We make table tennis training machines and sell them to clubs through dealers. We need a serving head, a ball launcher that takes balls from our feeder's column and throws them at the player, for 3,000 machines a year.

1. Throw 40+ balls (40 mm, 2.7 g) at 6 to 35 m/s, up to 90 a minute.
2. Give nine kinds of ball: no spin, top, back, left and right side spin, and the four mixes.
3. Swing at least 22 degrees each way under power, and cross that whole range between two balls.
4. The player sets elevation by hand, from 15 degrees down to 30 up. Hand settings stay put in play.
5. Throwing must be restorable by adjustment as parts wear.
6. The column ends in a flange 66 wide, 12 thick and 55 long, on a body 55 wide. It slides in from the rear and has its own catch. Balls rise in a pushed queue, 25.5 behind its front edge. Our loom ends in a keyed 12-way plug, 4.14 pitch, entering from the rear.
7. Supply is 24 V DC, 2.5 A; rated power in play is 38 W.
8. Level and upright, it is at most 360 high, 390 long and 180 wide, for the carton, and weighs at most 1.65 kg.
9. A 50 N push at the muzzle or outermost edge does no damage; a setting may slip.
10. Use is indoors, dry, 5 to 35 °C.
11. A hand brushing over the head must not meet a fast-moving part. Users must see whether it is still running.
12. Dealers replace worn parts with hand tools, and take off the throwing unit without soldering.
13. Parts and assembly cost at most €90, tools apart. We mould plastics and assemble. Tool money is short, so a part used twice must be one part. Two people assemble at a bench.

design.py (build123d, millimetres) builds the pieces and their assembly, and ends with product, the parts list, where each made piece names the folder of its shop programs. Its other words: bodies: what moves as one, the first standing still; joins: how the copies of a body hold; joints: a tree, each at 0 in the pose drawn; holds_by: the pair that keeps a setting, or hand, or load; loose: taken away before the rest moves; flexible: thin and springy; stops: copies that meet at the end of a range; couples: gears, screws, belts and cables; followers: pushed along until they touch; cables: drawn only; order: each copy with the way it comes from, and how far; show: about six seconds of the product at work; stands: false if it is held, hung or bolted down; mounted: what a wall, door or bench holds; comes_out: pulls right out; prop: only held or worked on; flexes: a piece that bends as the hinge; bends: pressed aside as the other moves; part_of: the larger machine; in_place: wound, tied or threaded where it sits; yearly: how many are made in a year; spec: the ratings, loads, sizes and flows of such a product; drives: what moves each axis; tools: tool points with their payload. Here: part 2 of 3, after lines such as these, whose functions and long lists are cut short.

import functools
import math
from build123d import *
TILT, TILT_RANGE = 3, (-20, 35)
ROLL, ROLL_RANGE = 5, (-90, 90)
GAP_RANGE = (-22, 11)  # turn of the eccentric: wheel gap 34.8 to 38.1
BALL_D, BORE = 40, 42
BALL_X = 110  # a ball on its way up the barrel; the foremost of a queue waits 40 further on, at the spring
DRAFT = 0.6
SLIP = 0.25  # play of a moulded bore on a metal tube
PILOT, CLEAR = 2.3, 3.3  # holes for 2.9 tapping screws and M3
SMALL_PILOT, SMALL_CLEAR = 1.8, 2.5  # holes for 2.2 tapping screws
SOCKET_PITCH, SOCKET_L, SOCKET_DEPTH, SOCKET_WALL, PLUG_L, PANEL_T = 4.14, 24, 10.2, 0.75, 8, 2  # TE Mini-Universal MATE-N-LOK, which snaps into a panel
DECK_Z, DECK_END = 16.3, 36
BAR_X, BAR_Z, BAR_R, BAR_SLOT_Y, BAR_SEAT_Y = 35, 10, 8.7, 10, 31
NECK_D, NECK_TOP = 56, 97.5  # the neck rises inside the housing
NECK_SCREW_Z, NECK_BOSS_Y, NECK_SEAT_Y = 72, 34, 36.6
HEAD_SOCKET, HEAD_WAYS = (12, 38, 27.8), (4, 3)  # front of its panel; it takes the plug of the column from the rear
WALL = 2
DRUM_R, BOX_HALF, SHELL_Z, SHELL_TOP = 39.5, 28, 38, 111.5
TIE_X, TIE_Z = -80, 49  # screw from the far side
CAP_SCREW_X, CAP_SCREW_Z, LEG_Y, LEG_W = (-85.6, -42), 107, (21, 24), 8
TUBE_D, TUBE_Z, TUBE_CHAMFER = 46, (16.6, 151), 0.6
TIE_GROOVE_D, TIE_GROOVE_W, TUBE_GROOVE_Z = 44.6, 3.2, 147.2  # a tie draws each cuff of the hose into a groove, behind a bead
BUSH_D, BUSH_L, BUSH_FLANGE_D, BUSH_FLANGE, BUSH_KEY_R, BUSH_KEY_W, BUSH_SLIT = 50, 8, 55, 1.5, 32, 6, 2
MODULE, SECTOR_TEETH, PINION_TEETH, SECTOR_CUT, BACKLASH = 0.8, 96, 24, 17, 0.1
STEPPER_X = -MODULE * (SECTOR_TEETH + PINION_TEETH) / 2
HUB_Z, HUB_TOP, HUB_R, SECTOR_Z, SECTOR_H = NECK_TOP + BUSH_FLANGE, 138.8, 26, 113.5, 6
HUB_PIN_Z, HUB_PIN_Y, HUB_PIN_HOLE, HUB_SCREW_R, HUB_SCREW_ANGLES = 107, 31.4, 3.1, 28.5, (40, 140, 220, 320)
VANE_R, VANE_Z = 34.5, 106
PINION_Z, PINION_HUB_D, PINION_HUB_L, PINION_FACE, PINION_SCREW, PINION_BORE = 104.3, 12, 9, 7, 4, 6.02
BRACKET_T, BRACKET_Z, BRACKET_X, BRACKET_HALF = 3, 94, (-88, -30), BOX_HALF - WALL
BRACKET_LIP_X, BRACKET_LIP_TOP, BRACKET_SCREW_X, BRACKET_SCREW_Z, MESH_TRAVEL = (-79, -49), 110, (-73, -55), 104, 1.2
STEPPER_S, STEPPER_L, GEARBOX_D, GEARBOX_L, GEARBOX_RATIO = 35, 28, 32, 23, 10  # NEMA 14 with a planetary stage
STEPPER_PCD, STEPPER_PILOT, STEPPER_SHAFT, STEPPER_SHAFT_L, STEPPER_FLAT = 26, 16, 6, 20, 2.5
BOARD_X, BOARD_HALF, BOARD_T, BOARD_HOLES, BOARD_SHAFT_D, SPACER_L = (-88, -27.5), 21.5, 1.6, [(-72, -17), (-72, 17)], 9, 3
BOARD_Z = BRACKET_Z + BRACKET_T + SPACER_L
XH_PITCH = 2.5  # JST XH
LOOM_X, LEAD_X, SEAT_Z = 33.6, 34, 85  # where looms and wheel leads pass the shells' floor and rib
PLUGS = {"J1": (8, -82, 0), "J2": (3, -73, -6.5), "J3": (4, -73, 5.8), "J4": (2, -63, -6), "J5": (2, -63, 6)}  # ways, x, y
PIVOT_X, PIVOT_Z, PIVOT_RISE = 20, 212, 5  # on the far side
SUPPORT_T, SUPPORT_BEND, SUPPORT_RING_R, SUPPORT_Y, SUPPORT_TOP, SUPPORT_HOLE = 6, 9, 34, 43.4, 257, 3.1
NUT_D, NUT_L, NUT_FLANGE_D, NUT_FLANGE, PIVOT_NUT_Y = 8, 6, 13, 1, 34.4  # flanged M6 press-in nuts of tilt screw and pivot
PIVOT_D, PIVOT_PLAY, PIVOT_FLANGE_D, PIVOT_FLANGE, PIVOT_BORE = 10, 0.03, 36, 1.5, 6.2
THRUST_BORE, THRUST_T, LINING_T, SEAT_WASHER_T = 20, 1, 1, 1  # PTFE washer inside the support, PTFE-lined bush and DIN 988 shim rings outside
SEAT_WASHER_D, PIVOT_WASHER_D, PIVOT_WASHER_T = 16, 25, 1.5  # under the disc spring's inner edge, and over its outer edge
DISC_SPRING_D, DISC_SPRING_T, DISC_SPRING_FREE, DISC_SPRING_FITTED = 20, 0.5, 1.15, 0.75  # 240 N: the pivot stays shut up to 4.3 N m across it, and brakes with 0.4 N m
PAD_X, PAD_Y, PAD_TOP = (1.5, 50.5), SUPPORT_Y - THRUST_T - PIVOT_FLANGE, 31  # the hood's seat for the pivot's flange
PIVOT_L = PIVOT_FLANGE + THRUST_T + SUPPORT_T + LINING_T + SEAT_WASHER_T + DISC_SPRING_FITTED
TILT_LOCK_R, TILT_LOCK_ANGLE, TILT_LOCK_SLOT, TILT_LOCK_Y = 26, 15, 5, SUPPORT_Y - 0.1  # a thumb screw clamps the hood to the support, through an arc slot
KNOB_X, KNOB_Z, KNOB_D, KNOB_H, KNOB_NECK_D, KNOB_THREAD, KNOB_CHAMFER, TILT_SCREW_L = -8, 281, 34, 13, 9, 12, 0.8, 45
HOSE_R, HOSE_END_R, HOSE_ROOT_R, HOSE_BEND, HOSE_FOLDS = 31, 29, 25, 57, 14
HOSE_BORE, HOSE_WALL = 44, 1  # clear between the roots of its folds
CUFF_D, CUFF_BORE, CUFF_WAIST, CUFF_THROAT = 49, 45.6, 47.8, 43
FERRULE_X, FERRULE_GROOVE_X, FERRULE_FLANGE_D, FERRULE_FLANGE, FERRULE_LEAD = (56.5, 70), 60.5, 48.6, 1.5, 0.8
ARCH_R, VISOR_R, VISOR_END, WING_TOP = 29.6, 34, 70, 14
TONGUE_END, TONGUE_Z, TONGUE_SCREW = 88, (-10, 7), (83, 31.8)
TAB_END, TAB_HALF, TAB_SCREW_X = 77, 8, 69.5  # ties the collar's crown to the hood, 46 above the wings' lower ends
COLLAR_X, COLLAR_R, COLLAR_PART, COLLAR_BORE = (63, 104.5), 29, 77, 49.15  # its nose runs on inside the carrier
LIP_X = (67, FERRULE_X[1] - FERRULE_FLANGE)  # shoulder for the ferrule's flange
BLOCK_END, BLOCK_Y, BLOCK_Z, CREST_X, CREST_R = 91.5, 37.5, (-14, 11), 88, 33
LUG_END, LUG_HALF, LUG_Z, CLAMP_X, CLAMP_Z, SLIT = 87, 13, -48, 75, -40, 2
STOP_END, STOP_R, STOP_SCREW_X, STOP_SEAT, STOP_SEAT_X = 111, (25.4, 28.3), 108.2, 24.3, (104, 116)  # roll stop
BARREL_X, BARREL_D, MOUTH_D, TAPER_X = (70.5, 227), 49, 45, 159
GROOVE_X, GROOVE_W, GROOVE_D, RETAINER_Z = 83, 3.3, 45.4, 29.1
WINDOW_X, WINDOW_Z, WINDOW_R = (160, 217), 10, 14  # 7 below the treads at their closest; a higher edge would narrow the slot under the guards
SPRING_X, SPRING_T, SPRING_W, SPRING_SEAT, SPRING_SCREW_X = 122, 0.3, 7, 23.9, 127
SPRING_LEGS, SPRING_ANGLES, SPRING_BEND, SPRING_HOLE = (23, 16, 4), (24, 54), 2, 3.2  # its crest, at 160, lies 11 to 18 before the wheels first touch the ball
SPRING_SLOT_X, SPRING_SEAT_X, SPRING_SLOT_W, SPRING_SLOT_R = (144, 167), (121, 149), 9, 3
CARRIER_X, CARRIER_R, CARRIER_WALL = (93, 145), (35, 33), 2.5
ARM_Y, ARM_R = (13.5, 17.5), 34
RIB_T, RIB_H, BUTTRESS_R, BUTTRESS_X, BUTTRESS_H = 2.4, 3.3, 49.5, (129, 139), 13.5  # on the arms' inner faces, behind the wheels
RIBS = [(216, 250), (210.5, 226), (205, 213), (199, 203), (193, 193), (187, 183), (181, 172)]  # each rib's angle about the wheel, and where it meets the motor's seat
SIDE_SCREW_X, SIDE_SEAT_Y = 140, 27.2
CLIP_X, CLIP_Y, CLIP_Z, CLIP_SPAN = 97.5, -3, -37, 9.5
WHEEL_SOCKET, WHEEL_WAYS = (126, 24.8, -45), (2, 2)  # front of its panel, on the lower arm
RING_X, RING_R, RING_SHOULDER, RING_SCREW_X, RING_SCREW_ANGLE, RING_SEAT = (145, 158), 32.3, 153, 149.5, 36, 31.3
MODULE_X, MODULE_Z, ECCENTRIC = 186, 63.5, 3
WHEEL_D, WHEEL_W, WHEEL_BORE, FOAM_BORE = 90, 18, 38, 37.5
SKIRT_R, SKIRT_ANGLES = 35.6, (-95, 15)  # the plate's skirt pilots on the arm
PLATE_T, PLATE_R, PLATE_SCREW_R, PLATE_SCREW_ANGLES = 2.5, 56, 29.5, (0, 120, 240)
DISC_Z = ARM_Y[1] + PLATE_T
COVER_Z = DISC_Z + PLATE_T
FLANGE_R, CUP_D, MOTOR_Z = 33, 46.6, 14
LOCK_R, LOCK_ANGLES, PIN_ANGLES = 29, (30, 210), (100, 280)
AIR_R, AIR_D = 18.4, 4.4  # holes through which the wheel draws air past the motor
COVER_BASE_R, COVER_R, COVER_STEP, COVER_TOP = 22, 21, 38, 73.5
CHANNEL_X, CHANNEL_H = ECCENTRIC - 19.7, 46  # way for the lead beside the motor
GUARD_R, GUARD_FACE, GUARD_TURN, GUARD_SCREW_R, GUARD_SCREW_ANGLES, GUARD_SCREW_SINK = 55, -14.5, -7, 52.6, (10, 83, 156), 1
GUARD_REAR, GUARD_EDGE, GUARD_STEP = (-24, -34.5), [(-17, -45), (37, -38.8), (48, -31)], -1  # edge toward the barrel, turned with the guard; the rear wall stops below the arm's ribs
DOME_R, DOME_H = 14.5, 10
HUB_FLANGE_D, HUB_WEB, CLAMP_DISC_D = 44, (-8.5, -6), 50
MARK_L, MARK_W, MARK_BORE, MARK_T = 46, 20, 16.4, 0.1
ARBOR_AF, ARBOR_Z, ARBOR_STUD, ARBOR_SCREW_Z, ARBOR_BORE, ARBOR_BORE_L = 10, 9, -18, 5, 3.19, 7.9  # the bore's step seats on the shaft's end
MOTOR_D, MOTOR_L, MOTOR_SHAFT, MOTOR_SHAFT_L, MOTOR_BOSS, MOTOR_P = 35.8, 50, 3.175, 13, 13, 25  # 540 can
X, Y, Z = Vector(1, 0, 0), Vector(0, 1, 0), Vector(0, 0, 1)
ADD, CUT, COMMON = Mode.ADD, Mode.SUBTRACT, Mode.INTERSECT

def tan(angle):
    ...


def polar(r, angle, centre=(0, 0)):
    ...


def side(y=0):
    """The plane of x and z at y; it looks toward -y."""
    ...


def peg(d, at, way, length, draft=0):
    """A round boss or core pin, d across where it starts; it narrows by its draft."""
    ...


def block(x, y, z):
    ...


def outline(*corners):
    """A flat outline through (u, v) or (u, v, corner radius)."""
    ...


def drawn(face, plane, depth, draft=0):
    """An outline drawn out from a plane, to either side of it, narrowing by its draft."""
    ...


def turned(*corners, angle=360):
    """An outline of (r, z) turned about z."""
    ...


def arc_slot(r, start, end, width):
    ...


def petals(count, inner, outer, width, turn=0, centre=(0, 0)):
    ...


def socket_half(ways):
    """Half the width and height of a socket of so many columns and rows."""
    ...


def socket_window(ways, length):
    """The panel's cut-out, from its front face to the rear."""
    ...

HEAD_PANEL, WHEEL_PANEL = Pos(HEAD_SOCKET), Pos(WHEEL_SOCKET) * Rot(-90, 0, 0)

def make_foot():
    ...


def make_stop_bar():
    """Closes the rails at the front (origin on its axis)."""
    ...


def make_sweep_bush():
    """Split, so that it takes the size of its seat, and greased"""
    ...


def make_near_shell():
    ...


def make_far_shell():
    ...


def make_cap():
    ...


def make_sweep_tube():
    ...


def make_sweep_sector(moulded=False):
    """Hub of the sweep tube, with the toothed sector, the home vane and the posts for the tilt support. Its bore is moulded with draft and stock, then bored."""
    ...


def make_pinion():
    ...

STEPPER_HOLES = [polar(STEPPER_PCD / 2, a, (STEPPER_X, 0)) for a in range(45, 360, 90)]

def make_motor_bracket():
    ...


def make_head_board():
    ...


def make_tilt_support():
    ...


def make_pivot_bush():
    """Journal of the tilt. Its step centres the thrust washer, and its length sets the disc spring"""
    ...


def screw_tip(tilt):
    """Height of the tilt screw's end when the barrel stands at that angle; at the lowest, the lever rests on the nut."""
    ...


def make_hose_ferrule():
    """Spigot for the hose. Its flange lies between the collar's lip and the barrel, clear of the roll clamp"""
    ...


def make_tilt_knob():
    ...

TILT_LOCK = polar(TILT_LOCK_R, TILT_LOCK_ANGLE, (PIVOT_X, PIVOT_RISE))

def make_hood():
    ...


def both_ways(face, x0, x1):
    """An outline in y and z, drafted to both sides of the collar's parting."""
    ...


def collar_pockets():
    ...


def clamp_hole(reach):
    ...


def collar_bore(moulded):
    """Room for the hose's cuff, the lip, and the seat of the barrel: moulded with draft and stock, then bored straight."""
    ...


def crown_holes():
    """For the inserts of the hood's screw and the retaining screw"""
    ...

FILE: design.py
@functools.cache
def make_collar(moulded=False):
    """Bearing of the roll; its screw draws the slit shut on the barrel alone."""
    with BuildPart() as collar:
        add([peg(2 * COLLAR_R, (COLLAR_PART, 0, 0), s * X, abs(x - COLLAR_PART), 1) for s, x in zip((-1, 1), COLLAR_X)])
        add(both_ways(outline((-19, -21), (19, -21), (LUG_HALF, -29, 8), (LUG_HALF, LUG_Z, 3), (-LUG_HALF, LUG_Z, 3), (-LUG_HALF, -29, 8)), COLLAR_X[0], LUG_END))
        plan = drawn(outline((60, -BLOCK_Y), (BLOCK_END, -BLOCK_Y, 4), (BLOCK_END, BLOCK_Y, 4), (60, BLOCK_Y)), Plane.XY.offset(-20), 40)
        for s in (1, -1):
            add(plan & drawn(outline((s * 23, BLOCK_Z[0]), (s * BLOCK_Y, BLOCK_Z[0], 1.5), (s * BLOCK_Y, BLOCK_Z[1], 1.5), (s * 23, BLOCK_Z[1])), Plane.YZ.offset(COLLAR_PART), BLOCK_END - COLLAR_PART, DRAFT))
        crest = outline((CREST_X, BLOCK_Z[1] - 1), (BLOCK_END, BLOCK_Z[1] - 1), (BLOCK_END, CREST_R + 1), (CREST_X + 0.3, CREST_R + 1))
        add(peg(2 * CREST_R, (CREST_X, 0, 0), X, 4, 1) & drawn(crest, side(40), 80))
        with BuildSketch(mode=Mode.PRIVATE) as stop:  # the head of the barrel's stop screw meets its ends
            Circle(STOP_R[1])
            Circle(STOP_R[0], mode=CUT)
            add(outline((-2.75, -30), (30, -30), (30, 30), (-2.75, 30)), mode=CUT)
        add(drawn(stop.sketch, Plane.YZ.offset(COLLAR_X[1]), STOP_END - COLLAR_X[1], DRAFT))
        add(block((COLLAR_X[0] + 1, CREST_X + 1), (-4.5, 4.5), (26, RETAINER_Z)))  # flat for the hood's tab and the retaining screw
        add(list(collar_pockets()), mode=CUT)
        add(collar_bore(moulded), mode=CUT)
        add(drawn(outline(*[(x, s * (SLIT / 2 + abs(x - COLLAR_PART) * tan(DRAFT))) for s, xs in ((1, (60, COLLAR_PART, 110)), (-1, (110, COLLAR_PART, 60))) for x in xs]), Plane.XY.offset(-20), -35), mode=CUT)
        add(clamp_hole(3), mode=CUT)
        add(crown_holes(), mode=CUT)
        for s in (1, -1):
            at = (TONGUE_SCREW[0], s * TONGUE_SCREW[1], BLOCK_Z[0] + 1)
            add([peg(SMALL_CLEAR, at, Z, 4), peg(4.8, at, -Z, 2)], mode=CUT)
    return collar.part


# ======== Rolling head
def spring_path():
    """Corners of the ball spring's inner face, in x and y."""
    points, heading = [(SPRING_X, SPRING_SEAT)], (0, -SPRING_ANGLES[0], SPRING_ANGLES[1] - SPRING_ANGLES[0])
    for leg, a in zip(SPRING_LEGS, heading):
        points.append(polar(leg, a, points[-1]))
    return points, heading


@functools.cache
def make_ball_spring():
    """Holds back the next ball and flicks it into the wheels; the carrier's far screw passes through its second hole"""
    (a, b, c, d), heading = spring_path()
    t, r = SPRING_T, SPRING_BEND
    off = lambda p, h0, h1: polar(t / math.cos(math.radians(h1 - h0) / 2), 90 + (h0 + h1) / 2, p)
    with BuildPart() as spring:
        add(drawn(outline(a, (*b, r), (*c, r + t), d, off(d, heading[2], heading[2]), (*off(c, *heading[1:]), r), (*off(b, *heading[:2]), r + t), off(a, 0, 0)), Plane.XY.offset(-SPRING_W / 2), SPRING_W))
        add([peg(SPRING_HOLE, (x, 20, 0), Y, 10) for x in (SPRING_SCREW_X, SIDE_SCREW_X)], mode=CUT)
    return spring.part


RING_SCREW_WAY = Vector(0, *polar(1, 90 + RING_SCREW_ANGLE))


@functools.cache
def make_barrel():
    (x0, x1), r, g = BARREL_X, BARREL_D / 2, (GROOVE_X - GROOVE_W / 2, GROOVE_X + GROOVE_W / 2)
    with BuildPart() as barrel:
        with BuildSketch():
            add(outline((x0, BORE / 2 + 1), (x0, r - 0.6), (x0 + 0.6, r), (g[0], r), (g[0], GROOVE_D / 2), (g[1], GROOVE_D / 2), (g[1], r), (TAPER_X, r), (x1, MOUTH_D / 2), (x1, BORE / 2), (x0 + 1, BORE / 2)))
        revolve(axis=Axis.X)
        for s in (1, -1):
            add(drawn(outline((WINDOW_X[0], s * 40), (WINDOW_X[0], s * WINDOW_Z, WINDOW_R), (WINDOW_X[1], s * WINDOW_Z, WINDOW_R), (WINDOW_X[1], s * 40)), side(30), 60), mode=CUT)
            add(peg(3, (SIDE_SCREW_X, 0, 0), s * Y, 30), mode=CUT)
        half, corner = SPRING_SLOT_W / 2, SPRING_SLOT_R
        for (a, b), y in ((SPRING_SLOT_X, 15), (SPRING_SEAT_X, SPRING_SEAT), (STOP_SEAT_X, STOP_SEAT)):  # slot and seat of the ball spring, seat of the stop screw
            add(drawn(outline((a, -half, corner), (b, -half, corner), (b, half, corner), (a, half, corner)), side(30), 30 - y), mode=CUT)
        add([*[peg(3, (x, 0, 0), Y, 30) for x in (SPRING_SCREW_X, STOP_SCREW_X)], peg(3, (RING_SCREW_X, 0, 0), RING_SCREW_WAY, 30)], mode=CUT)
    return barrel.part


@functools.cache
def make_barrel_ring():
    """Axis z, its screw toward +x."""
    length, shoulder, bore = RING_X[1] - RING_X[0], RING_SHOULDER - RING_X[0], (BARREL_D + SLIP) / 2
    z = RING_SCREW_X - RING_X[0]
    with BuildPart() as hollow:
        add(turned((bore + 2.1, 0), (RING_R - 2.1, 0), (RING_R - 3.1, shoulder - 1.2), (bore + 2.3, shoulder + 0.6)))
        add(drawn(outline((-3, z - 2.6, 2.5), (3, z - 2.6, 2.5), (3.2, length), (-3.2, length)), Plane.YZ.offset(20), 15), mode=CUT)
    with BuildPart() as ring:
        with BuildSketch(Plane.XZ):
            add(outline((bore + 0.6, 0), (RING_R, 0), (RING_R - 1, shoulder, 2), (bore + 1.2, length), (bore, length), (bore + 0.13, 0.5)))
        revolve(axis=Axis.Z)
        add([hollow.part, peg(3, (bore + 3.3, 0, z + 2.6), Z, 6, -1)], mode=CUT)
        add([peg(CLEAR, (20, 0, z), X, 15), peg(6.2, (RING_SEAT, 0, z), X, 3)], mode=CUT)
    return ring.part


def carrier_section(r, x, inset):
    """Round, with a flat shoulder toward each arm; alike when turned 180 degrees."""
    r, y, blend = r - inset, ARM_Y[1] - 0.3 - inset - (x - CARRIER_X[0]) * tan(DRAFT) * (inset > 0), 8 + inset
    crown, reach = polar(r, 88.5), math.sqrt((r + blend) ** 2 - (y + blend) ** 2)
    corner = (-y, crown[1] + (y + crown[0]) * tan(1.5))
    angle = math.degrees(math.atan2(reach, -y - blend))
    edges = []
    for s in (1, -1):
        at = lambda p: (x, s * p[0], s * p[1])
        if inset:
            root = (-y, math.sqrt(r * r - y * y))
            edges += Wire.make_polygon([at(crown), at(corner), at(root)], close=False).edges()
        else:
            root = polar(r, angle)
            edges += Wire.make_polygon([at(crown), at(corner), at((-y, reach))], close=False).edges()
            edges.append(Edge.make_three_point_arc(at((-y, reach)), at(polar(blend, (angle - 180) / 2, (-y - blend, reach))), at(root)))
        edges.append(Edge.make_three_point_arc(at(root), at((-r, 0)), at((-crown[0], -crown[1]))))
    return Wire(edges)


def module_point(r, angle):
    """A place on the upper arm, in x and z."""
    return polar(r, angle, (MODULE_X, MODULE_Z))


def arm_ribs():
    """A wall round the wheel's rear, buttressed on the body, and low ribs from it to the motor's seat"""
    face, ring = side(-ARM_Y[0]), ARM_R - RIB_T / 2
    wheel = (MODULE_X + ECCENTRIC, MODULE_Z)
    rib = lambda a, b: outline((a[0], a[1] - RIB_T / 2), (b[0], b[1] - RIB_T / 2), (b[0], b[1] + RIB_T / 2), (a[0], a[1] + RIB_T / 2))
    roots = [polar(BUTTRESS_R, a, wheel) for a, _ in RIBS]
    low = [Pos(MODULE_X, MODULE_Z) * arc_slot(ring, 115, RIBS[0][1] - 1, RIB_T - 0.4), *[rib(root, module_point(ring, a)) for root, (_, a) in zip(roots, RIBS)]]
    tall = [Pos(wheel) * arc_slot(BUTTRESS_R, RIBS[-1][0] - 1, RIBS[0][0], RIB_T + 0.2), *[rib((BUTTRESS_X[0], z - 0.6 * k), (x, z)) for k, (x, z) in enumerate(roots) if k % 2 == 0]]
    ramp = drawn(outline((BUTTRESS_X[0], -ARM_Y[0]), (MODULE_X, -ARM_Y[0]), (MODULE_X, BUTTRESS_H - ARM_Y[0]), (BUTTRESS_X[1], BUTTRESS_H - ARM_Y[0])), Plane.XY, MODULE_Z + 10)
    return [*[drawn(plan, face, -RIB_H, DRAFT) for plan in low], *[drawn(plan, face, -BUTTRESS_H - 1, DRAFT) & ramp for plan in tall]]


def carrier_arm():
    with BuildSketch() as plan:
        add(outline((CARRIER_X[0], 24), (CARRIER_X[1], 24), (CARRIER_X[1], 30.4), (MODULE_X, 31), (MODULE_X, 77), (97.5, 55.5, 9), (CARRIER_X[0] + 1, 37), (CARRIER_X[0], 35)))
        with Locations((MODULE_X, MODULE_Z)):
            Circle(ARM_R)
    with BuildPart() as arm:
        add(drawn(plan.sketch, side(-ARM_Y[0]), ARM_Y[1] - ARM_Y[0], 1))
        add(arm_ribs())
        add(peg(CUP_D + 0.8, (MODULE_X, -ARM_Y[1], MODULE_Z), Y, 5, 1), mode=CUT)
        for r, angles in ((PLATE_SCREW_R, PLATE_SCREW_ANGLES), (LOCK_R, LOCK_ANGLES)):
            add([peg(4, (x, -ARM_Y[1], z), Y, 5, 0.5) for x, z in (module_point(r, a) for a in angles)], mode=CUT)  # for M3 inserts
    return arm.part


def carrier_room():
    """The hollow, open to the rear, less its ribs and the bosses of the side screws"""
    x0, x1, bore = CARRIER_X[0], CARRIER_X[1] - CARRIER_WALL, (BARREL_D + SLIP) / 2
    with BuildPart() as room:
        add(Solid.make_loft([carrier_section(r, x, CARRIER_WALL) for r, x in zip(CARRIER_R, (x0, x1))], ruled=True))
        start = STOP_END + 1
        for a in range(45, 360, 90):
            rib = drawn(outline((start, -0.65), (x1, -1.1), (x1, 1.1), (start, 0.65)), Plane.XY.offset(20), 20)
            add(Rot(a, 0, 0) * (rib & drawn(outline((start, 40), (start, bore + 0.8), (start + 1.5, bore), (x1, bore), (x1, 40)), side(5), 10)), mode=CUT)
        for s in (1, -1):
            boss = outline((SIDE_SCREW_X - 4.6, -4.6, 4.4), (x1, -4.8), (x1, 4.8), (SIDE_SCREW_X - 4.6, 4.6, 4.4))
            add(drawn(boss, side(s * 36), s * 12), mode=CUT)
        add(peg(2 * bore, (CARRIER_X[1], 0, 0), -X, CARRIER_X[1] - SIDE_SCREW_X + 5))
    return room.part


def carrier_panel():
    """Frame of the wheel socket, on the far face of the lower arm"""
    (x, y, z), (w, h) = WHEEL_SOCKET, socket_half(WHEEL_WAYS)
    frame = outline((x, z - w - 2.6), (x, z + w + 2.6), (x - PANEL_T - 0.3, z + w + 2.6), (x - PANEL_T - 0.3, z - w - 2.6))
    return drawn(frame, side(ARM_Y[1]), ARM_Y[1] - y - h - 2.6, 0.5)


@functools.cache
def make_carrier():
    with BuildPart() as carrier:
        add(Solid.make_loft([carrier_section(r, x, 0) for r, x in zip(CARRIER_R, CARRIER_X)], ruled=True))
        add([Rot(a, 0, 0) * carrier_arm() for a in (0, 180)])
        seat = (CLIP_X + CLIP_SPAN, CLIP_Y, CLIP_Z)
        add([peg(10, seat, Z, 4.4, -1), carrier_panel()])
        add(carrier_room(), mode=CUT)
        for s in (1, -1):
            at = (SIDE_SCREW_X, s * SIDE_SEAT_Y, 0)
            add([peg(5.8, at, s * Y, 8, -1), peg(CLEAR, at, -s * Y, 4)], mode=CUT)
        add(peg(5, seat, Z, 7), mode=CUT)  # for an M4 insert
        add(WHEEL_PANEL * socket_window(WHEEL_WAYS, PANEL_T + 1), mode=CUT)
    return carrier.part


# ======== Wheel module
def half_round(r, hub):
    """Half a disc of radius r round a whole one of radius hub."""
    with BuildSketch() as plan:
        Circle(r)
        with Locations(Rot(0, 0, GUARD_TURN)):
            Rectangle(3 * r, 2 * r, align=(Align.CENTER, Align.MAX), mode=CUT)
        Circle(hub)
    return plan.sketch


@functools.cache
def make_guard_plate():
    with BuildPart() as plate:
        extrude(half_round(PLATE_R, SKIRT_R), amount=PLATE_T)
        fillet([e for e in plate.edges().group_by(Axis.Z)[-1].filter_by(GeomType.CIRCLE) if e.radius > SKIRT_R + 1], 0.8)
        edge = GUARD_EDGE[-1][1]  # in front of the arm it runs on to the barrel, with the guard
        add(Rot(0, 0, GUARD_TURN) * drawn(outline((0, 2), (-20, -20), *GUARD_EDGE, (GUARD_R + 0.1, edge), (GUARD_R + 0.1, 2)), Plane.XY, PLATE_T))
        deep = ARM_Y[0] - ARM_Y[1]
        add(Rot(0, 0, SKIRT_ANGLES[0]) * turned((ARM_R + 0.1, 0), (SKIRT_R, 0), (SKIRT_R - 0.1, deep), (ARM_R + 0.35, deep), angle=SKIRT_ANGLES[1] - SKIRT_ANGLES[0]))
        with Locations((0, 0, PLATE_T)):
            Hole(CUP_D / 2 + 0.2)
            with Locations(*[polar(PLATE_SCREW_R, a) for a in PLATE_SCREW_ANGLES]):
                CounterSinkHole(CLEAR / 2, 3.4, counter_sink_angle=90)
            with Locations(*[polar(LOCK_R, a) for a in LOCK_ANGLES]):
                Hole(CLEAR / 2)
            with Locations(*[polar(GUARD_SCREW_R, a) for a in GUARD_SCREW_ANGLES]):
                Hole(SMALL_CLEAR / 2)
        with BuildSketch(Plane.XY.offset(PLATE_T)):  # the heads lie in notches of the rim
            with Locations(*[Rot(0, 0, a) * Pos(GUARD_SCREW_R + 4, 0) for a in GUARD_SCREW_ANGLES]):
                SlotCenterToCenter(8, 4.8)
        extrude(amount=-GUARD_SCREW_SINK, mode=CUT)
    return plate.part


def eccentric_flange():
    with BuildSketch() as flange:
        Circle(FLANGE_R)
        for a in LOCK_ANGLES:
            add(arc_slot(LOCK_R, a - GAP_RANGE[1], a - GAP_RANGE[0], CLEAR), mode=CUT)
        with Locations((PLATE_SCREW_R + 3, 0)):
            SlotOverall(13, 7.6, mode=CUT)  # the driver reaches the plate's screw
    return flange.sketch


@functools.cache
def make_motor_disc():
    """The eccentric that carries the motor (z = 0 on the guard plate)"""
    seat, r = MOTOR_Z - DISC_Z, CUP_D / 2
    with BuildPart() as disc:
        extrude(eccentric_flange(), amount=PLATE_T)
        add(turned((0, 0), (r, 0), (r - 0.1, seat - 2), (r - 0.6, seat - PLATE_T), (0, seat - PLATE_T)))
        add(peg(CUP_D - 4, (0, 0, PLATE_T), -Z, PLATE_T - seat, 1), mode=CUT)
        with Locations((ECCENTRIC, 0)):
            Hole(MOTOR_BOSS / 2 + 0.05)
            with Locations((0, MOTOR_P / 2), (0, -MOTOR_P / 2)):
                Hole(CLEAR / 2)
        with PolarLocations(AIR_R, 5, 120, 150):
            Hole(AIR_D / 2)
        with Locations(*[polar(LOCK_R, a) for a in PIN_ANGLES]):
            Hole(1.5)
    return disc.part


def cover_room():
    top = COVER_TOP - COVER_Z - 1.8
    with BuildPart() as room:
        add(Pos(ECCENTRIC, 0) * turned((0, 0), (COVER_R - 1.5, 0), (COVER_R - 2.3, top, 1.5), (0, top)))
        add(peg(5, (CHANNEL_X, 0, 0), Z, CHANNEL_H, DRAFT))
    return room.part


def cover_notch():
    """Where the lead goes in."""
    return drawn(outline((-2.1, -1), (2.1, -1), (1.8, 12, 1.5), (-1.8, 12, 1.5)), Plane.YZ.offset(-15), -20)


@functools.cache
def make_motor_cover():
    step, top = COVER_STEP - COVER_Z, COVER_TOP - COVER_Z
    with BuildPart() as dome:
        add(turned((0, step), (COVER_R, step), (COVER_R - 0.6, top, 3), (0, top)))
        add([peg(9, (*polar(COVER_R + 3.9, a), step), Z, top, -1) for a in (*range(-150, 0, 25), 125, 150)], mode=CUT)  # flutes
        add(turned((0, 1), (COVER_BASE_R, 1), (COVER_BASE_R - 0.2, step, 0.6), (0, step)))
        add(Rot(0, 0, 5) * turned((15, step - 1), (COVER_BASE_R - 0.25, step - 1), (COVER_BASE_R - 0.6, top - 9), (15, top - 3), angle=95))
    with BuildPart() as cover:
        extrude(eccentric_flange(), amount=PLATE_T)
        add(Pos(ECCENTRIC, 0) * dome.part)
        add(Pos(CHANNEL_X, 0) * turned((0, 1), (4.1, 1), (3.6, CHANNEL_H + 1.6, 2.5), (0, CHANNEL_H + 1.6)))
        add(cover_room(), mode=CUT)
        add(cover_notch(), mode=CUT)
        add([drawn(f, Plane.XY.offset(top), -3) for f in petals(5, 3, 11, 2.6, -18, (ECCENTRIC, 0))], mode=CUT)
        add(peg(3, (ECCENTRIC, 0, top), -Z, 0.4), mode=CUT)
        add([peg(3.09, (*polar(LOCK_R, a), 0), -Z, PLATE_T - 0.3) for a in PIN_ANGLES])
        for k in range(7):  # scale of the wheel gap
            add(Rot(0, 0, LOCK_ANGLES[0] - GAP_RANGE[1] + k * (GAP_RANGE[1] - GAP_RANGE[0]) / 6) * block((LOCK_R + 2.2, FLANGE_R + 1), (-0.35, 0.35), (PLATE_T - 0.3, PLATE_T)), mode=CUT)
    return cover.part


def guard_body(inset=0):
    face, top = GUARD_FACE + inset, ARM_Y[1]
    return turned((0, face), (GUARD_R - inset - 0.6, face, 2.6 - inset), (GUARD_R - inset, top), (0, top))


def guard_dome(inset=0):
    r, h = DOME_R - inset, DOME_H
    with BuildPart() as dome:
        with BuildSketch(Plane.XZ):
            with BuildLine():
                RadiusArc((r, 0), (0, -h), (r * r + h * h) / (2 * h))
                Polyline((0, -h), (0, 0), (r, 0))
            make_face()
        revolve(axis=Axis.Z)
    return Pos(0, 0, GUARD_FACE + inset) * dome.part


def guard_opening():
    """The half toward the barrel, where the skirt takes over."""
    return Rot(0, 0, GUARD_TURN) * drawn(outline((-120, GUARD_FACE), (-120, ARM_Y[1]), (0, ARM_Y[1]), (0, GUARD_FACE)), Plane.YZ.offset(-120), 240)


def guard_skirt():
    """The guard's section, drawn straight on toward the barrel. Its edge stays clear of carrier, barrel and ball"""
    def section(inset):
        r, face, top = GUARD_R - inset, GUARD_FACE + inset, ARM_Y[1]
        return drawn(outline((0.6 - r, face, 2.6 - inset), (r - 0.6, face, 2.6 - inset), (r, top), (-r, top)), side(), 50)
    with BuildPart() as skirt:
        add(section(0))
        add(section(WALL), mode=CUT)
        add(drawn(outline((-70, 5), (-70, GUARD_REAR[1]), GUARD_REAR, *GUARD_EDGE, (70, GUARD_EDGE[-1][1]), (70, 5)), Plane.XY.offset(GUARD_FACE - 1), 40, DRAFT), mode=COMMON)
    return Rot(0, 0, GUARD_TURN) * skirt.part


def guard_relief():
    """Room for the arm's ribs at the rear."""
    top = ARM_Y[1] + 1
    return Rot(0, 0, GUARD_TURN) * drawn(outline((-60, GUARD_STEP), (0.2, GUARD_STEP), (0.5, top), (-60, top)), Plane.YZ.offset(-70), 50)


@functools.cache
def make_guard():
    top = ARM_Y[1]
    with BuildPart() as guard:
        add(guard_body())
        add(guard_body(WALL), mode=CUT)
        add(guard_opening(), mode=CUT)
        add(guard_skirt())
        add(guard_relief(), mode=CUT)
        add([peg(2 * DOME_R + 2, (0, 0, GUARD_FACE), Z, WALL), guard_dome()])
        add(guard_dome(WALL), mode=CUT)
        for a in GUARD_SCREW_ANGLES:
            boss = drawn(outline((GUARD_SCREW_R - 2.3, -2.2, 2), (GUARD_R + 1, -2.2), (GUARD_R + 1, 2.2), (GUARD_SCREW_R - 2.3, 2.2, 2)), Plane.XY.offset(top), GUARD_FACE - top, -0.5)
            add((Rot(0, 0, a) * boss) & guard_body(0.5))
            add(peg(SMALL_PILOT + 0.05, (*polar(GUARD_SCREW_R, a), top), -Z, 15, 0.5), mode=CUT)
    return guard.part


@functools.cache
def make_foam_wheel():
    """Bore and tread are cut in one setting from foamed sheet, so it runs true."""
    with BuildPart() as wheel:
        with BuildSketch():
            Circle(WHEEL_D / 2)
            Circle(FOAM_BORE / 2, mode=CUT)
        extrude(amount=WHEEL_W / 2, both=True)
    return wheel.part


@functools.cache
def make_wheel_hub():
    r, face, (low, web) = WHEEL_BORE / 2, WHEEL_W / 2, HUB_WEB
    with BuildPart() as hub:
        with BuildSketch(Plane.XZ):
            add(outline((2.55, low), (r - 0.8, low), (r - 0.2, low + 0.6), (r, face), (HUB_FLANGE_D / 2, face), (HUB_FLANGE_D / 2, face + 1.5), (r - 1.8, face + 1.5), (r - 2.1, web, 1), (7.6, web), (7.5, web + 6), (2.55, web + 6)))
        revolve(axis=Axis.Z)
        with BuildSketch(mode=Mode.PRIVATE) as socket:
            RegularPolygon(ARBOR_AF / 2 + 0.1, 6, major_radius=False)
        add(drawn(socket.sketch, Plane.XY.offset(web + 6), -6, 0.5), mode=CUT)
        add([peg(2.2, (*polar(r - 0.2, a), face), -Z, face - low - 2, DRAFT) for a in range(0, 360, 60)])  # ribs that drive the foam
    return hub.part


@functools.cache
def make_clamp_disc():
    with BuildPart() as disc:
        with BuildSketch(Plane.XZ):
            add(outline((2.6, 0), (CLAMP_DISC_D / 2, 0), (CLAMP_DISC_D / 2, -2, 1.2), (2.6, -2)))
        revolve(axis=Axis.Z)
    return disc.part


@functools.cache
def make_wheel_mark():
    """A white stripe right across the clamp disc, so that the wheel stays in balance"""
    with BuildPart() as mark:
        with BuildSketch():
            Circle(MARK_L / 2)
            Rectangle(MARK_L + 4, MARK_W, mode=COMMON)
            Circle(MARK_BORE / 2, mode=CUT)
        extrude(amount=-MARK_T)
    return mark.part


@functools.cache
def make_arbor():
    web = HUB_WEB[1]
    with BuildPart() as arbor:
        with BuildSketch(Plane.XY.offset(web)):
            RegularPolygon(ARBOR_AF / 2, 6, major_radius=False)
        extrude(amount=ARBOR_Z - web)
        add(turned((0, web), (2.5, web), (2.5, ARBOR_STUD + 0.5), (2, ARBOR_STUD), (0, ARBOR_STUD)))
        end = ARBOR_Z - ARBOR_BORE_L
        add(turned((0, ARBOR_Z), (ARBOR_BORE / 2, ARBOR_Z), (ARBOR_BORE / 2, end), (1.5, end), (1.5, end - 0.6), (0, end - 1.5)), mode=CUT)
        add(peg(3, (0, 0, ARBOR_SCREW_Z), Y, ARBOR_AF), mode=CUT)
    return arbor.part


# ======== Bought parts
@functools.cache
def make_screw(kind, d, length):
    head, high = {"pan": {3: (5.6, 2.4), 4: (8, 3.1), 6: (12, 4.6)}, "tapping": {2.2: (4.2, 1.83), 2.9: (5.5, 2.41)}, "cap": {3: (5.5, 3)}, "sunk": {3: (6.72, 0), 4: (8.96, 0)}, "set": {3: (3, 0)}}[kind][d]
    r, tip = d / 2, (0.1 * d, 0.8 * d) if kind == "tapping" else (0.38 * d, 0.12 * d)
    crown = {"cap": [(r, 0), (head / 2, 0), (head / 2, high - 0.3), (head / 2 - 0.25, high)], "sunk": [(r, r - head / 2), (head / 2, 0)], "set": [(r, 0)]}.get(kind, [(r, 0), (head / 2, 0), (head / 2, high, 0.55 * high)])
    with BuildPart() as screw:
        add(turned((0, -length), (tip[0], -length), (r, tip[1] - length), *crown, (0, high)))
        with BuildSketch(Plane.XY.offset(high)):
            if kind in ("pan", "tapping"):
                Rectangle(0.55 * head, 0.13 * head)
                Rectangle(0.13 * head, 0.55 * head)
            else:
                RegularPolygon({"cap": 1.25, "sunk": (d + 1) / 4, "set": 0.75}[kind], 6, major_radius=False)
        extrude(amount=-0.42 * d, mode=CUT)
    return screw.part


@functools.cache
def make_tilt_screw():
    with BuildPart() as stud:
        add(peg(6, (0, 0, 0), -Z, TILT_SCREW_L))
        chamfer(stud.edges().group_by(Axis.Z)[0], 0.6)
    return stud.part


@functools.cache
def make_lock_screw():
    """DIN 464, M4 x 12."""
    with BuildPart() as screw:
        add(turned((0, -12), (1.58, -12), (2, -11.58), (2, 0), (4, 0), (4, 6), (7.6, 6), (8, 6.4), (8, 9.1), (7.6, 9.5), (0, 9.5)))
        with Locations((0, 0, 7.75)), PolarLocations(8, 46):
            Box(0.6, 0.6, 3.5, rotation=(0, 0, 45), mode=CUT)  # straight knurl
    return screw.part


@functools.cache
def make_disc_spring():
    """At its free height, about the middle of its gap."""
    inner, outer, top = PIVOT_D / 2 + 0.1, DISC_SPRING_D / 2, DISC_SPRING_FREE / 2
    with BuildPart() as spring:
        with BuildSketch(Plane.XZ):
            add(outline((outer, -top), (outer, DISC_SPRING_T - top), (inner, top), (inner, top - DISC_SPRING_T)))
        revolve(axis=Axis.Z)
    return spring.part


@functools.cache
def make_ring(bore, *steps):
    """A washer, spacer, insert or round nut: steps of (diameter, from z, to z)."""
    with BuildPart() as ring:
        add([peg(d, (0, 0, a), Z, b - a) for d, a, b in steps])
        Hole(bore / 2)
    return ring.part


@functools.cache
def make_lock_nut():
    with BuildPart() as nut:
        with BuildSketch():
            RegularPolygon(4, 6, major_radius=False)
        extrude(amount=4.7)
        add(turned((0, 4.7), (3.75, 4.7), (3.75, 5.7), (3.2, 6.2), (0, 6.2)))
        Hole(2.5)
    return nut.part


def make_press_nut():
    """Its knurled body stands on z = 0, above its flange."""
    return make_ring(6, (NUT_FLANGE_D, -NUT_FLANGE, 0), (NUT_D + 0.06, 0, NUT_L - 0.1))


def stepper_block(top, tall):
    """A slice of the motor, measured from the gearbox's rear face."""
    with BuildPart() as body:
        with Locations((0, 0, top - GEARBOX_L - tall / 2)):
            Box(STEPPER_S, STEPPER_S, tall)
        chamfer(body.edges().filter_by(Axis.Z), 4)
    return body.part


@functools.cache
def make_stepper_gearbox():
    with BuildPart() as gearbox:
        add([peg(GEARBOX_D, (0, 0, 0), -Z, GEARBOX_L), peg(STEPPER_PILOT, (0, 0, 0), Z, 2)])
        add(peg(STEPPER_SHAFT + 0.1, (0, 0, 2), -Z, 8), mode=CUT)
        add([peg(3, (x - STEPPER_X, y, 0), -Z, 5) for x, y in STEPPER_HOLES], mode=CUT)
    return gearbox.part


@functools.cache
def make_stepper_caps():
    rear = -GEARBOX_L - STEPPER_L
    with BuildPart() as caps:
        add([stepper_block(0, 7), stepper_block(8 - STEPPER_L, 8)])
        add(block((-STEPPER_S / 2, 2 - STEPPER_S / 2), (-3, 3), (rear + 3.5, rear + 6.1)), mode=CUT)  # where the leads come out
    return caps.part


@functools.cache
def make_stepper_stator():
    return stepper_block(-7, STEPPER_L - 15)


@functools.cache
def make_stepper_shaft():
    with BuildPart() as shaft:
        add(peg(STEPPER_SHAFT, (0, 0, -5.9), Z, STEPPER_SHAFT_L + 5.9))
        chamfer(shaft.edges().group_by(Axis.Z)[-1], 0.3)
        add(block((-3, 3), (STEPPER_FLAT, 4), (STEPPER_SHAFT_L - 15, STEPPER_SHAFT_L)), mode=CUT)
    return shaft.part


@functools.cache
def make_wheel_motor():
    with BuildPart() as motor:
        add(peg(MOTOR_D, (0, 0, 0), -Z, MOTOR_L - 7))
        fillet(motor.edges().group_by(Axis.Z)[-1], 0.9)
        add([peg(MOTOR_D - 1, (0, 0, 7 - MOTOR_L), -Z, 7), peg(MOTOR_BOSS, (0, 0, -MOTOR_L - 3), Z, MOTOR_L + 7.5)])
        add(peg(MOTOR_SHAFT + 0.04, (0, 0, -5.5), Z, 11), mode=CUT)
        for s in (1, -1):
            add(block((s * 11.6, s * 12), (-1.8, 1.8), (-MOTOR_L, -MOTOR_L - 6)))  # terminals
            add([peg(3, (s * MOTOR_P / 2, 0, 0), -Z, 6), block((-6.2, 6.2), (s * 16, s * 20), (-6, -18))], mode=CUT)
    return motor.part


@functools.cache
def make_wheel_shaft():
    with BuildPart() as shaft:
        add(peg(MOTOR_SHAFT, (0, 0, -5.4), Z, MOTOR_SHAFT_L + 5.4))
        chamfer(shaft.edges().group_by(Axis.Z)[-1], 0.2)
    return shaft.part


TILTED = Pos(PIVOT_X, 0, PIVOT_Z) * Rot(0, -TILT, 0) * Pos(-PIVOT_X, 0, -PIVOT_RISE)
HEAD = TILTED * Rot(ROLL, 0, 0)
MODULES = [HEAD * Rot(a, 0, 0) * Pos(MODULE_X, 0, MODULE_Z) * Rot(90, 0, 0) for a in (0, 180)]
WHEELS = [m * Pos(ECCENTRIC, 0) for m in MODULES]
CLIP = HEAD * Pos(CLIP_X, CLIP_Y, CLIP_Z) * Rot(180, 0, 0)


def point(frame, *p):
    return (frame * Pos(*p)).position


def way(frame, *d):
    return point(frame, *d) - frame.position


def hose_cuff(length, seat, groove):
    """From its open end; it sits on a spigot so far, and a tie draws its waist into the spigot's groove."""
    r, bore, waist, bottom, w = CUFF_D / 2, CUFF_BORE / 2, CUFF_WAIST / 2, TIE_GROOVE_D / 2, TIE_GROOVE_W / 2
    return turned((bore, 0), (r, 0), (r, groove - w - 2), (waist, groove - w - 0.8), (waist, groove + w + 0.8), (r, groove + w + 2), (r, length), (CUFF_THROAT / 2, length), (CUFF_THROAT / 2, seat + 0.1),
                  (bore, seat + 0.1), (bore, groove + w - 0.1), (bottom, groove + w - 0.5), (bottom, groove - w + 0.5), (bore, groove - w + 0.1))


@functools.cache
def make_hose():
    """As it lies between the sweep tube and the ferrule. The balls ride on the roots of its folds, which stay round as it bends"""
    end, ahead, a = point(TILTED, LIP_X[0], 0, 0), way(TILTED, 1, 0, 0), math.radians(TILT)
    straight = (end.X - HOSE_BEND * (1 - math.sin(a))) / math.cos(a)
    knee, last = end.Z - straight * math.sin(a) - HOSE_BEND * math.cos(a), 2 * HOSE_FOLDS
    rings = []
    for k in range(last + 1):
        b = (90 - TILT) * k / last
        (x, z), (dx, dz) = polar(HOSE_BEND, 180 - b, (HOSE_BEND, knee)), polar(1, 90 - b)
        r = min(HOSE_R, HOSE_END_R + max(last - k - 3, 0) / 2) if k % 2 else HOSE_ROOT_R if 0 < k < last else CUFF_D / 2
        rings.append((Plane(origin=(x, 0, z), x_dir=Y, z_dir=(dx, 0, dz)), r))
    with BuildPart() as hose:
        add(Solid.make_loft([Wire.make_circle(r, plane) for plane, r in rings], ruled=True))
        add(Solid.make_loft([Wire.make_circle(r - HOSE_WALL if k % 2 else HOSE_BORE / 2, plane) for k, (plane, r) in enumerate(rings)], ruled=True), mode=CUT)
        add(Pos(0, 0, HUB_TOP) * hose_cuff(knee - HUB_TOP, TUBE_Z[1] - HUB_TOP, TUBE_GROOVE_Z - HUB_TOP))
        add(on(end, -ahead) * hose_cuff(straight, LIP_X[0] - FERRULE_X[0], LIP_X[0] - FERRULE_GROOVE_X))
    return hose.part


def socket_mouth(ways, play, x):
    """Section of a socket's mouth or a plug's nose, between two places along x; one cut corner keys it."""
    w, h = [v - SOCKET_WALL - play for v in socket_half(ways)]
    return drawn(outline((-w, -h), (w - 2, -h), (w, 2 - h), (w, h), (-w, h)), Plane.YZ.offset(x[0]), x[1] - x[0])


def wire_holes(ways, x, depth):
    with BuildSketch() as holes:
        with GridLocations(SOCKET_PITCH, SOCKET_PITCH, *ways):
            Rectangle(3.2, 3.2)
    return [drawn(f, Plane.YZ.offset(x), depth) for f in holes.sketch.faces()]

@functools.cache
def make_socket(ways):
    """Wires at +x, mouth at -x; two barbs hold it in a panel that lies behind x = 0."""
    (w, h), end, catch = socket_half(ways), SOCKET_L / 2, -PANEL_T - 0.35
    with BuildPart() as socket:
        Box(SOCKET_L, 2 * w, 2 * h)
        add(block((0, 1.5), (-w - 2, w + 2), (-h, h)))
        add([socket_mouth(ways, 0, (-end, SOCKET_DEPTH - end)), *wire_holes(ways, end, -6)], mode=CUT)
        add(block((2.5 - end, 5 - end), (-1.7, 1.7), (0, h)), mode=CUT)  # window for the plug's latch
        for s in (1, -1):
            add(block((1.5 - end, catch + 0.4), (0, s * w), (-2, 2)), mode=CUT)
            add(drawn(outline((1 - end, s * (w - SOCKET_WALL)), (catch, s * (w - SOCKET_WALL)), (catch, s * (w + 0.6)), (catch - 3, s * w), (1 - end, s * w)), Plane.XY.offset(-1.5), 3))
    return socket.part


@functools.cache
def make_lead_plug():
    """In the place of its socket."""
    (w, h), face = socket_half(WHEEL_WAYS), -SOCKET_L / 2
    rear = face - PLUG_L
    with BuildPart() as plug:
        add([block((rear, face), (-w, w), (-h, h)), socket_mouth(WHEEL_WAYS, 0.08, (face, face + SOCKET_DEPTH - 0.2))])
        latch = outline((rear, h), (rear + 2, h), (rear + 2, h + 0.8), (face + 2.55, h + 0.8), (face + 2.55, h - 0.5), (face + 3.3, h - 0.5), (face + 5.8, h + 1), (face + 5.8, h + 1.8), (rear, h + 1.8))
        add(drawn(latch, side(1.5), 3))
        add(wire_holes(WHEEL_WAYS, rear, 6), mode=CUT)
    return plug.part


@functools.cache
def make_home_sensor():
    with BuildPart() as sensor:
        Box(13, 6, 10.8, align=(Align.CENTER, Align.CENTER, Align.MIN))
        add(block((-2.5, 2.5), (-3, 3), (2.6, 10.8)), mode=CUT)
    return sensor.part


@functools.cache
def make_header(ways):
    half = (ways - 1) * XH_PITCH / 2
    with BuildPart() as header:
        Box(5.75, 2 * half + 4.9, 7, align=(Align.CENTER, Align.CENTER, Align.MIN))
        add(block((-2.05, 2.05), (-half - 1.6, half + 1.6), (1.5, 7)), mode=CUT)
        add(block((-3, 0), (-0.75, 0.75), (3, 7)), mode=CUT)  # keyway
    return header.part


@functools.cache
def make_plug(ways):
    half = (ways - 1) * XH_PITCH / 2
    with BuildPart() as plug:
        add(block((-2.06, 2.06), (-half - 1.61, half + 1.61), (1.5, 9.8)))
        add([block((-2.8, 0), (-0.7, 0.7), (3.1, 9.8)), block((-2.8, 2.06), (-half - 2.4, half + 2.4), (8.8, 9.8))])
    return plug.part


@functools.cache
def make_cable_clip():
    """The cable runs along y; the screw stands at +x."""
    with BuildPart() as clip:
        add([peg(5.4, (0, -5, 2.7), Y, 10), drawn(outline((0, -5), (CLIP_SPAN + 5, -5, 4), (CLIP_SPAN + 5, 5, 4), (0, 5)), Plane.XY, 2.6)])
        add([peg(3, (0, -5, 2.7), Y, 10), peg(4.4, (CLIP_SPAN, 0, 0), Z, 3)], mode=CUT)
    return clip.part


@functools.cache
def make_cable_tie(across, along):
    """Drawn round a bundle of that section; its head is at +y."""
    with BuildPart() as tie:
        with BuildSketch():
            for grow, mode in ((2, ADD), (0, CUT)):
                SlotOverall(along + grow, across + grow, rotation=90, mode=mode) if along > across else Circle((across + grow) / 2, mode=mode)
        extrude(amount=1.25, both=True)
        add(block((-2.5, 2.5), (along / 2, along / 2 + 3.6), (-2.35, 2.35)))
    return tie.part


@functools.cache
def make_ball():
    with BuildPart() as ball:
        Sphere(BALL_D / 2)
    return ball.part


def on(p, facing):
    """The place of a screw whose head bears at p and looks that way."""
    return Plane(origin=p, z_dir=facing).location


def copies(name, *numbers):
    return [f"{name}-{n}" for n in numbers]


if __name__ == "__main__":
    SIDES = (1, -1)
    PINION = Pos(STEPPER_X, 0, 0) * Rot(0, 0, -180 / PINION_TEETH)
    BOARD_TOP = BOARD_Z + BOARD_T
    PLUG_AT = {j: Pos(x, y, BOARD_TOP) for j, (_, x, y) in PLUGS.items()}
    KNOB = Pos(KNOB_X, 0, KNOB_Z)
    MOTORS = [w * Pos(0, 0, MOTOR_Z) * Rot(180, 0, 90) for w in WHEELS]
    tapping, m3 = make_screw("tapping", 2.9, 9.5), make_screw("pan", 3, 5)
    STEPPER_AT = Pos(STEPPER_X, 0, BRACKET_Z)
    outside, pivot_y, lock = SUPPORT_Y + SUPPORT_T, PAD_Y + PIVOT_L, lambda y: TILTED * on((TILT_LOCK[0], y, TILT_LOCK[1]), Y)
    pivot, spring_washer = lambda y: on((PIVOT_X, y, PIVOT_Z), Y), make_ring(3.1, (6.2, 0, 0.8))
    hose_tie = make_cable_tie(CUFF_WAIST - 0.2, CUFF_WAIST - 0.2)
    assembly = Compound(children=[
        Location() * make_foot(),  # Foot-1
        Pos(BAR_X, 0, BAR_Z) * make_stop_bar(),  # Stop bar-1
        *[on((BAR_X, s * BAR_SEAT_Y, BAR_Z), s * Y) * make_screw("tapping", 2.9, 13) for s in SIDES],  # Bar screw
        HEAD_PANEL * make_socket(HEAD_WAYS),  # Head socket-1
        Pos(0, 0, DECK_Z + BUSH_FLANGE) * Rot(180, 0, 0) * make_sweep_bush(),  # Sweep bush-1
        Pos(0, 0, NECK_TOP) * make_sweep_bush(),  # Sweep bush-2
        Location() * make_far_shell(),  # Far shell-1
        Location() * make_near_shell(),  # Near shell-1
        *[on((0, s * NECK_SEAT_Y, NECK_SCREW_Z), s * Y) * tapping for s in SIDES],  # Tapping screw
        on((TIE_X, 2.5, TIE_Z), Y) * tapping,  # Tapping screw-3
        Location() * make_cap(),  # Cap-1
        *[on((x, s * LEG_Y[1], CAP_SCREW_Z), s * Y) * make_ring(3, (4, -3, 0)) for s in SIDES for x in CAP_SCREW_X],  # Cap insert
        *[on((x, s * (BOX_HALF - WALL), CAP_SCREW_Z), s * Y) * m3 for s in SIDES for x in CAP_SCREW_X],  # Cap screw
        Pos(0, 0, BRACKET_Z) * make_motor_bracket(),  # Motor bracket-1
        *[on((x, BOX_HALF, BRACKET_SCREW_Z), Y) * make_ring(3.2, (7, 0, 0.5)) for x in BRACKET_SCREW_X],  # Bracket washer
        *[on((x, BOX_HALF + 0.5, BRACKET_SCREW_Z), Y) * make_screw("pan", 3, 6) for x in BRACKET_SCREW_X],  # Bracket screw
        STEPPER_AT * make_stepper_gearbox(),  # Stepper gearbox-1
        STEPPER_AT * make_stepper_caps(),  # Stepper caps-1
        STEPPER_AT * make_stepper_stator(),  # Stepper stator-1
        PINION * Pos(0, 0, BRACKET_Z) * make_stepper_shaft(),  # Stepper shaft-1
        *[Pos(x, y, BRACKET_Z + BRACKET_T) * make_screw("pan", 3, 6) for x, y in STEPPER_HOLES],  # Stepper screw
        PINION * Pos(0, 0, PINION_Z) * make_pinion(),  # Pinion-1
        PINION * on((0, STEPPER_FLAT + 3, PINION_Z + PINION_SCREW), Y) * make_screw("set", 3, 3),  # Set screw-1
        *[Pos(x, y, BOARD_Z - SPACER_L) * make_ring(3.2, (6, 0, SPACER_L)) for x, y in BOARD_HOLES],  # Board spacer
        Pos(0, 0, BOARD_Z) * make_head_board(),  # Head board-1
        *[Pos(x, y, BOARD_TOP) * make_screw("pan", 3, 8) for x, y in BOARD_HOLES],  # Board screw
        Pos(-VANE_R, 0, BOARD_TOP) * make_home_sensor(),  # Home sensor-1
        PLUG_AT["J1"] * make_header(8),  # Power header-1
        PLUG_AT["J1"] * make_plug(8),  # Power plug-1
        PLUG_AT["J2"] * make_header(3),  # Sensor header-1
        PLUG_AT["J2"] * make_plug(3),  # Sensor plug-1
        PLUG_AT["J3"] * make_header(4),  # Stepper header-1
        PLUG_AT["J3"] * make_plug(4),  # Stepper plug-1
        *[PLUG_AT[j] * make_header(2) for j in ("J4", "J5")],  # Wheel header
        *[PLUG_AT[j] * make_plug(2) for j in ("J4", "J5")],  # Wheel plug
        Pos(LOOM_X, 0, SHELL_Z + 7.2) * make_cable_tie(4, 7.6),  # Loom tie-1
        Pos(LEAD_X, 0, SEAT_Z - 2.8) * make_cable_tie(3, 6.2),  # Lead tie-1
        Pos(0, 0, TUBE_Z[0]) * make_sweep_tube(),  # Sweep tube-1
        Location() * make_sweep_sector(),  # Sweep sector-1
        *[on((0, s * HUB_PIN_Y, HUB_PIN_Z), s * Y) * make_screw("pan", 3, 10) for s in SIDES],  # Hub screw
        Location() * make_tilt_support(),  # Tilt support-1
        *[Pos(*polar(HUB_SCREW_R, a), HUB_TOP + SUPPORT_T) * make_screw("tapping", 2.9, 16) for a in HUB_SCREW_ANGLES],  # Support screw
        Pos(KNOB_X, 0, SUPPORT_TOP - SUPPORT_T) * make_press_nut(),  # Tilt nut-1
        Pos(KNOB_X, 0, screw_tip(TILT) + TILT_SCREW_L) * make_tilt_screw(),  # Tilt screw-1
        KNOB * make_tilt_knob(),  # Tilt knob-1
        Location() * make_hose(),  # Hose-1
        Pos(0, 0, TUBE_GROOVE_Z) * hose_tie,  # Hose tie-1
        TILTED * Pos(FERRULE_GROOVE_X, 0) * Rot(-40, 0, 0) * Rot(0, 90, 0) * hose_tie,  # Hose tie-2
        TILTED * on((FERRULE_X[0], 0, 0), X) * make_hose_ferrule(),  # Hose ferrule-1
        TILTED * make_hood(),  # Hood-1
        TILTED * on((PIVOT_X, PIVOT_NUT_Y, PIVOT_RISE), Y) * make_press_nut(),  # Pivot nut-1
        pivot(PAD_Y) * make_pivot_bush(),  # Pivot bush-1
        pivot(SUPPORT_Y) * make_ring(THRUST_BORE, (PIVOT_FLANGE_D, -THRUST_T, 0)),  # Thrust washer-1
        pivot(outside) * make_ring(PIVOT_D, (PIVOT_D + 2 * LINING_T + 0.04, -SUPPORT_T, 0), (18, 0, LINING_T)),  # Pivot bearing-1
        pivot(outside + LINING_T) * make_ring(PIVOT_D + 0.06, (SEAT_WASHER_D, 0, SEAT_WASHER_T)),  # Seat washer-1
        on((PIVOT_X, pivot_y - DISC_SPRING_FITTED / 2, PIVOT_Z), -Y) * make_disc_spring(),  # Disc spring-1
        pivot(pivot_y) * make_ring(6.4, (PIVOT_WASHER_D, 0, PIVOT_WASHER_T)),  # Pivot washer-1
        pivot(pivot_y + PIVOT_WASHER_T) * make_screw("pan", 6, 20),  # Pivot screw-1
        lock(TILT_LOCK_Y) * make_ring(4, (5, -5, 0)),  # Lock insert-1
        lock(outside) * make_ring(4.3, (12, 0, 1)),  # Lock washer-1
        lock(outside + 1) * make_lock_screw(),  # Lock screw-1
        TILTED * make_collar(),  # Collar-1
        TILTED * Pos(TAB_SCREW_X, 0, RETAINER_Z) * make_ring(4, (5, -4, 0)),  # Tab insert-1
        TILTED * Pos(TAB_SCREW_X, 0, VISOR_R - 0.72) * make_screw("sunk", 4, 8),  # Tab screw-1
        *[TILTED * on((TONGUE_SCREW[0], s * TONGUE_SCREW[1], BLOCK_Z[0] + 1), -Z) * make_screw("tapping", 2.2, 13) for s in SIDES],  # Hood screw
        TILTED * on((CLAMP_X, 2 - LUG_HALF, CLAMP_Z), -Y) * make_screw("pan", 4, 35),  # Clamp screw-1
        TILTED * on((CLAMP_X, LUG_HALF, CLAMP_Z), Y) * make_ring(4, (8, 0, 5.2), (16, 5.2, 9.2)),  # Thumb nut-1
        TILTED * Pos(GROOVE_X, 0, RETAINER_Z) * make_ring(3, (4, -4, 0)),  # Collar insert-1
        TILTED * Pos(GROOVE_X, 0, RETAINER_Z) * make_screw("pan", 3, 6),  # Retaining screw-1
        HEAD * make_barrel(),  # Barrel-1
        HEAD * make_ball_spring(),  # Ball spring-1
        HEAD * on((SPRING_SCREW_X, SPRING_SEAT + SPRING_T, 0), Y) * make_screw("pan", 3, 3),  # Spring screw-1
        HEAD * on((STOP_SCREW_X, STOP_SEAT, 0), Y) * spring_washer,  # Stop washer-1
        HEAD * on((STOP_SCREW_X, STOP_SEAT + 0.8, 0), Y) * make_screw("cap", 3, 4),  # Stop screw-1
        HEAD * make_carrier(),  # Carrier-1
        *[HEAD * on((SIDE_SCREW_X, s * SIDE_SEAT_Y, 0), s * Y) * make_screw("cap", 3, 6) for s in SIDES],  # Carrier screw
        HEAD * Plane(origin=(RING_X[0], 0, 0), x_dir=RING_SCREW_WAY, z_dir=X).location * make_barrel_ring(),  # Barrel ring-1
        HEAD * on(X * RING_SCREW_X + RING_SCREW_WAY * RING_SEAT, RING_SCREW_WAY) * make_screw("pan", 3, 10),  # Ring screw-1
        HEAD * WHEEL_PANEL * make_socket(WHEEL_WAYS),  # Lead socket-1
        HEAD * WHEEL_PANEL * make_lead_plug(),  # Lead plug-1
        CLIP * make_cable_clip(),  # Cable clip-1
        CLIP * Pos(CLIP_SPAN, 0, 2.6) * make_ring(4.3, (9, 0, 0.8)),  # Clip washer-1
        CLIP * Pos(CLIP_SPAN, 0, 3.4) * make_screw("pan", 4, 8),  # Clip screw-1
        *[m * Pos(*polar(r, a), ARM_Y[1]) * make_ring(3, (4, -4, 0)) for m in MODULES for r, angles in ((PLATE_SCREW_R, PLATE_SCREW_ANGLES), (LOCK_R, LOCK_ANGLES)) for a in angles],  # Insert
        CLIP * Pos(CLIP_SPAN, 0) * make_ring(4, (5, -5, 0)),  # Clip insert-1
        *[m * Pos(0, 0, ARM_Y[1]) * make_guard_plate() for m in MODULES],  # Guard plate
        *[m * Pos(*polar(PLATE_SCREW_R, a), DISC_Z - 0.04) * make_screw("sunk", 3, 6) for m in MODULES for a in PLATE_SCREW_ANGLES],  # Plate screw
        *[m * Pos(0, 0, DISC_Z) * make_motor_disc() for m in MODULES],  # Motor disc
        *[m * make_wheel_motor() for m in MOTORS],  # Wheel motor
        *[m * make_wheel_shaft() for m in MOTORS],  # Wheel shaft
        *[w * on((0, s * MOTOR_P / 2, MOTOR_Z - PLATE_T), -Z) * m3 for w in WHEELS for s in SIDES],  # Motor screw
        *[m * Pos(0, 0, COVER_Z) * make_motor_cover() for m in MODULES],  # Motor cover
        *[m * Pos(*polar(LOCK_R, a), COVER_Z + PLATE_T) * make_ring(3.2, (8, 0, 1)) for m in MODULES for a in LOCK_ANGLES],  # Gap washer
        *[m * Pos(*polar(LOCK_R, a), COVER_Z + PLATE_T + 1) * spring_washer for m in MODULES for a in LOCK_ANGLES],  # Gap spring washer
        *[m * Pos(*polar(LOCK_R, a), COVER_Z + PLATE_T + 1.8) * make_screw("cap", 3, 14) for m in MODULES for a in LOCK_ANGLES],  # Gap screw
        *[w * make_arbor() for w in WHEELS],  # Arbor
        *[w * on((0, MOTOR_SHAFT / 2 + 3, ARBOR_SCREW_Z), Y) * make_screw("set", 3, 3) for w in WHEELS],  # Set screw
        *[w * make_wheel_hub() for w in WHEELS],  # Wheel hub
        *[w * make_foam_wheel() for w in WHEELS],  # Foam wheel
        *[w * Pos(0, 0, HUB_WEB[0]) * make_clamp_disc() for w in WHEELS],  # Clamp disc
        *[w * Pos(0, 0, HUB_WEB[0] - 2) * make_wheel_mark() for w in WHEELS],  # Wheel mark
        *[w * on((0, 0, HUB_WEB[0] - 2), -Z) * make_ring(5.3, (15, 0, 1)) for w in WHEELS],  # Wheel washer
        *[w * on((0, 0, HUB_WEB[0] - 3), -Z) * make_lock_nut() for w in WHEELS],  # Wheel nut
        *[m * make_guard() for m in MODULES],  # Guard
        *[m * Pos(*polar(GUARD_SCREW_R, a), DISC_Z - GUARD_SCREW_SINK) * make_screw("tapping", 2.2, 9.5) for m in MODULES for a in GUARD_SCREW_ANGLES],  # Guard screw
        HEAD * Pos(BALL_X, 0, (BALL_D - BORE) / 2) * make_ball(),  # Ball-1
    ])


def made(folder, material, finish, **more):
    return {"folder": folder, "material": material, "finish": finish, **more}


def thread(d, pitch, start, end, male=False):
    return {"male": male, "d": d, "pitch": pitch, "from": list(start), "to": list(end)}


def xyz(v):
    return [round(c, 3) for c in Vector(v)]


def put(names, direction, travel):
    return {"put": [names] if isinstance(names, str) else names, "from": xyz(direction), "travel": travel}


def run(body, frame, *stations):
    """Points of a cable on one body, each with its heading."""
    return [[body, xyz(point(frame, *p)), xyz(way(frame, *d).normalized())] for p, d in stations]
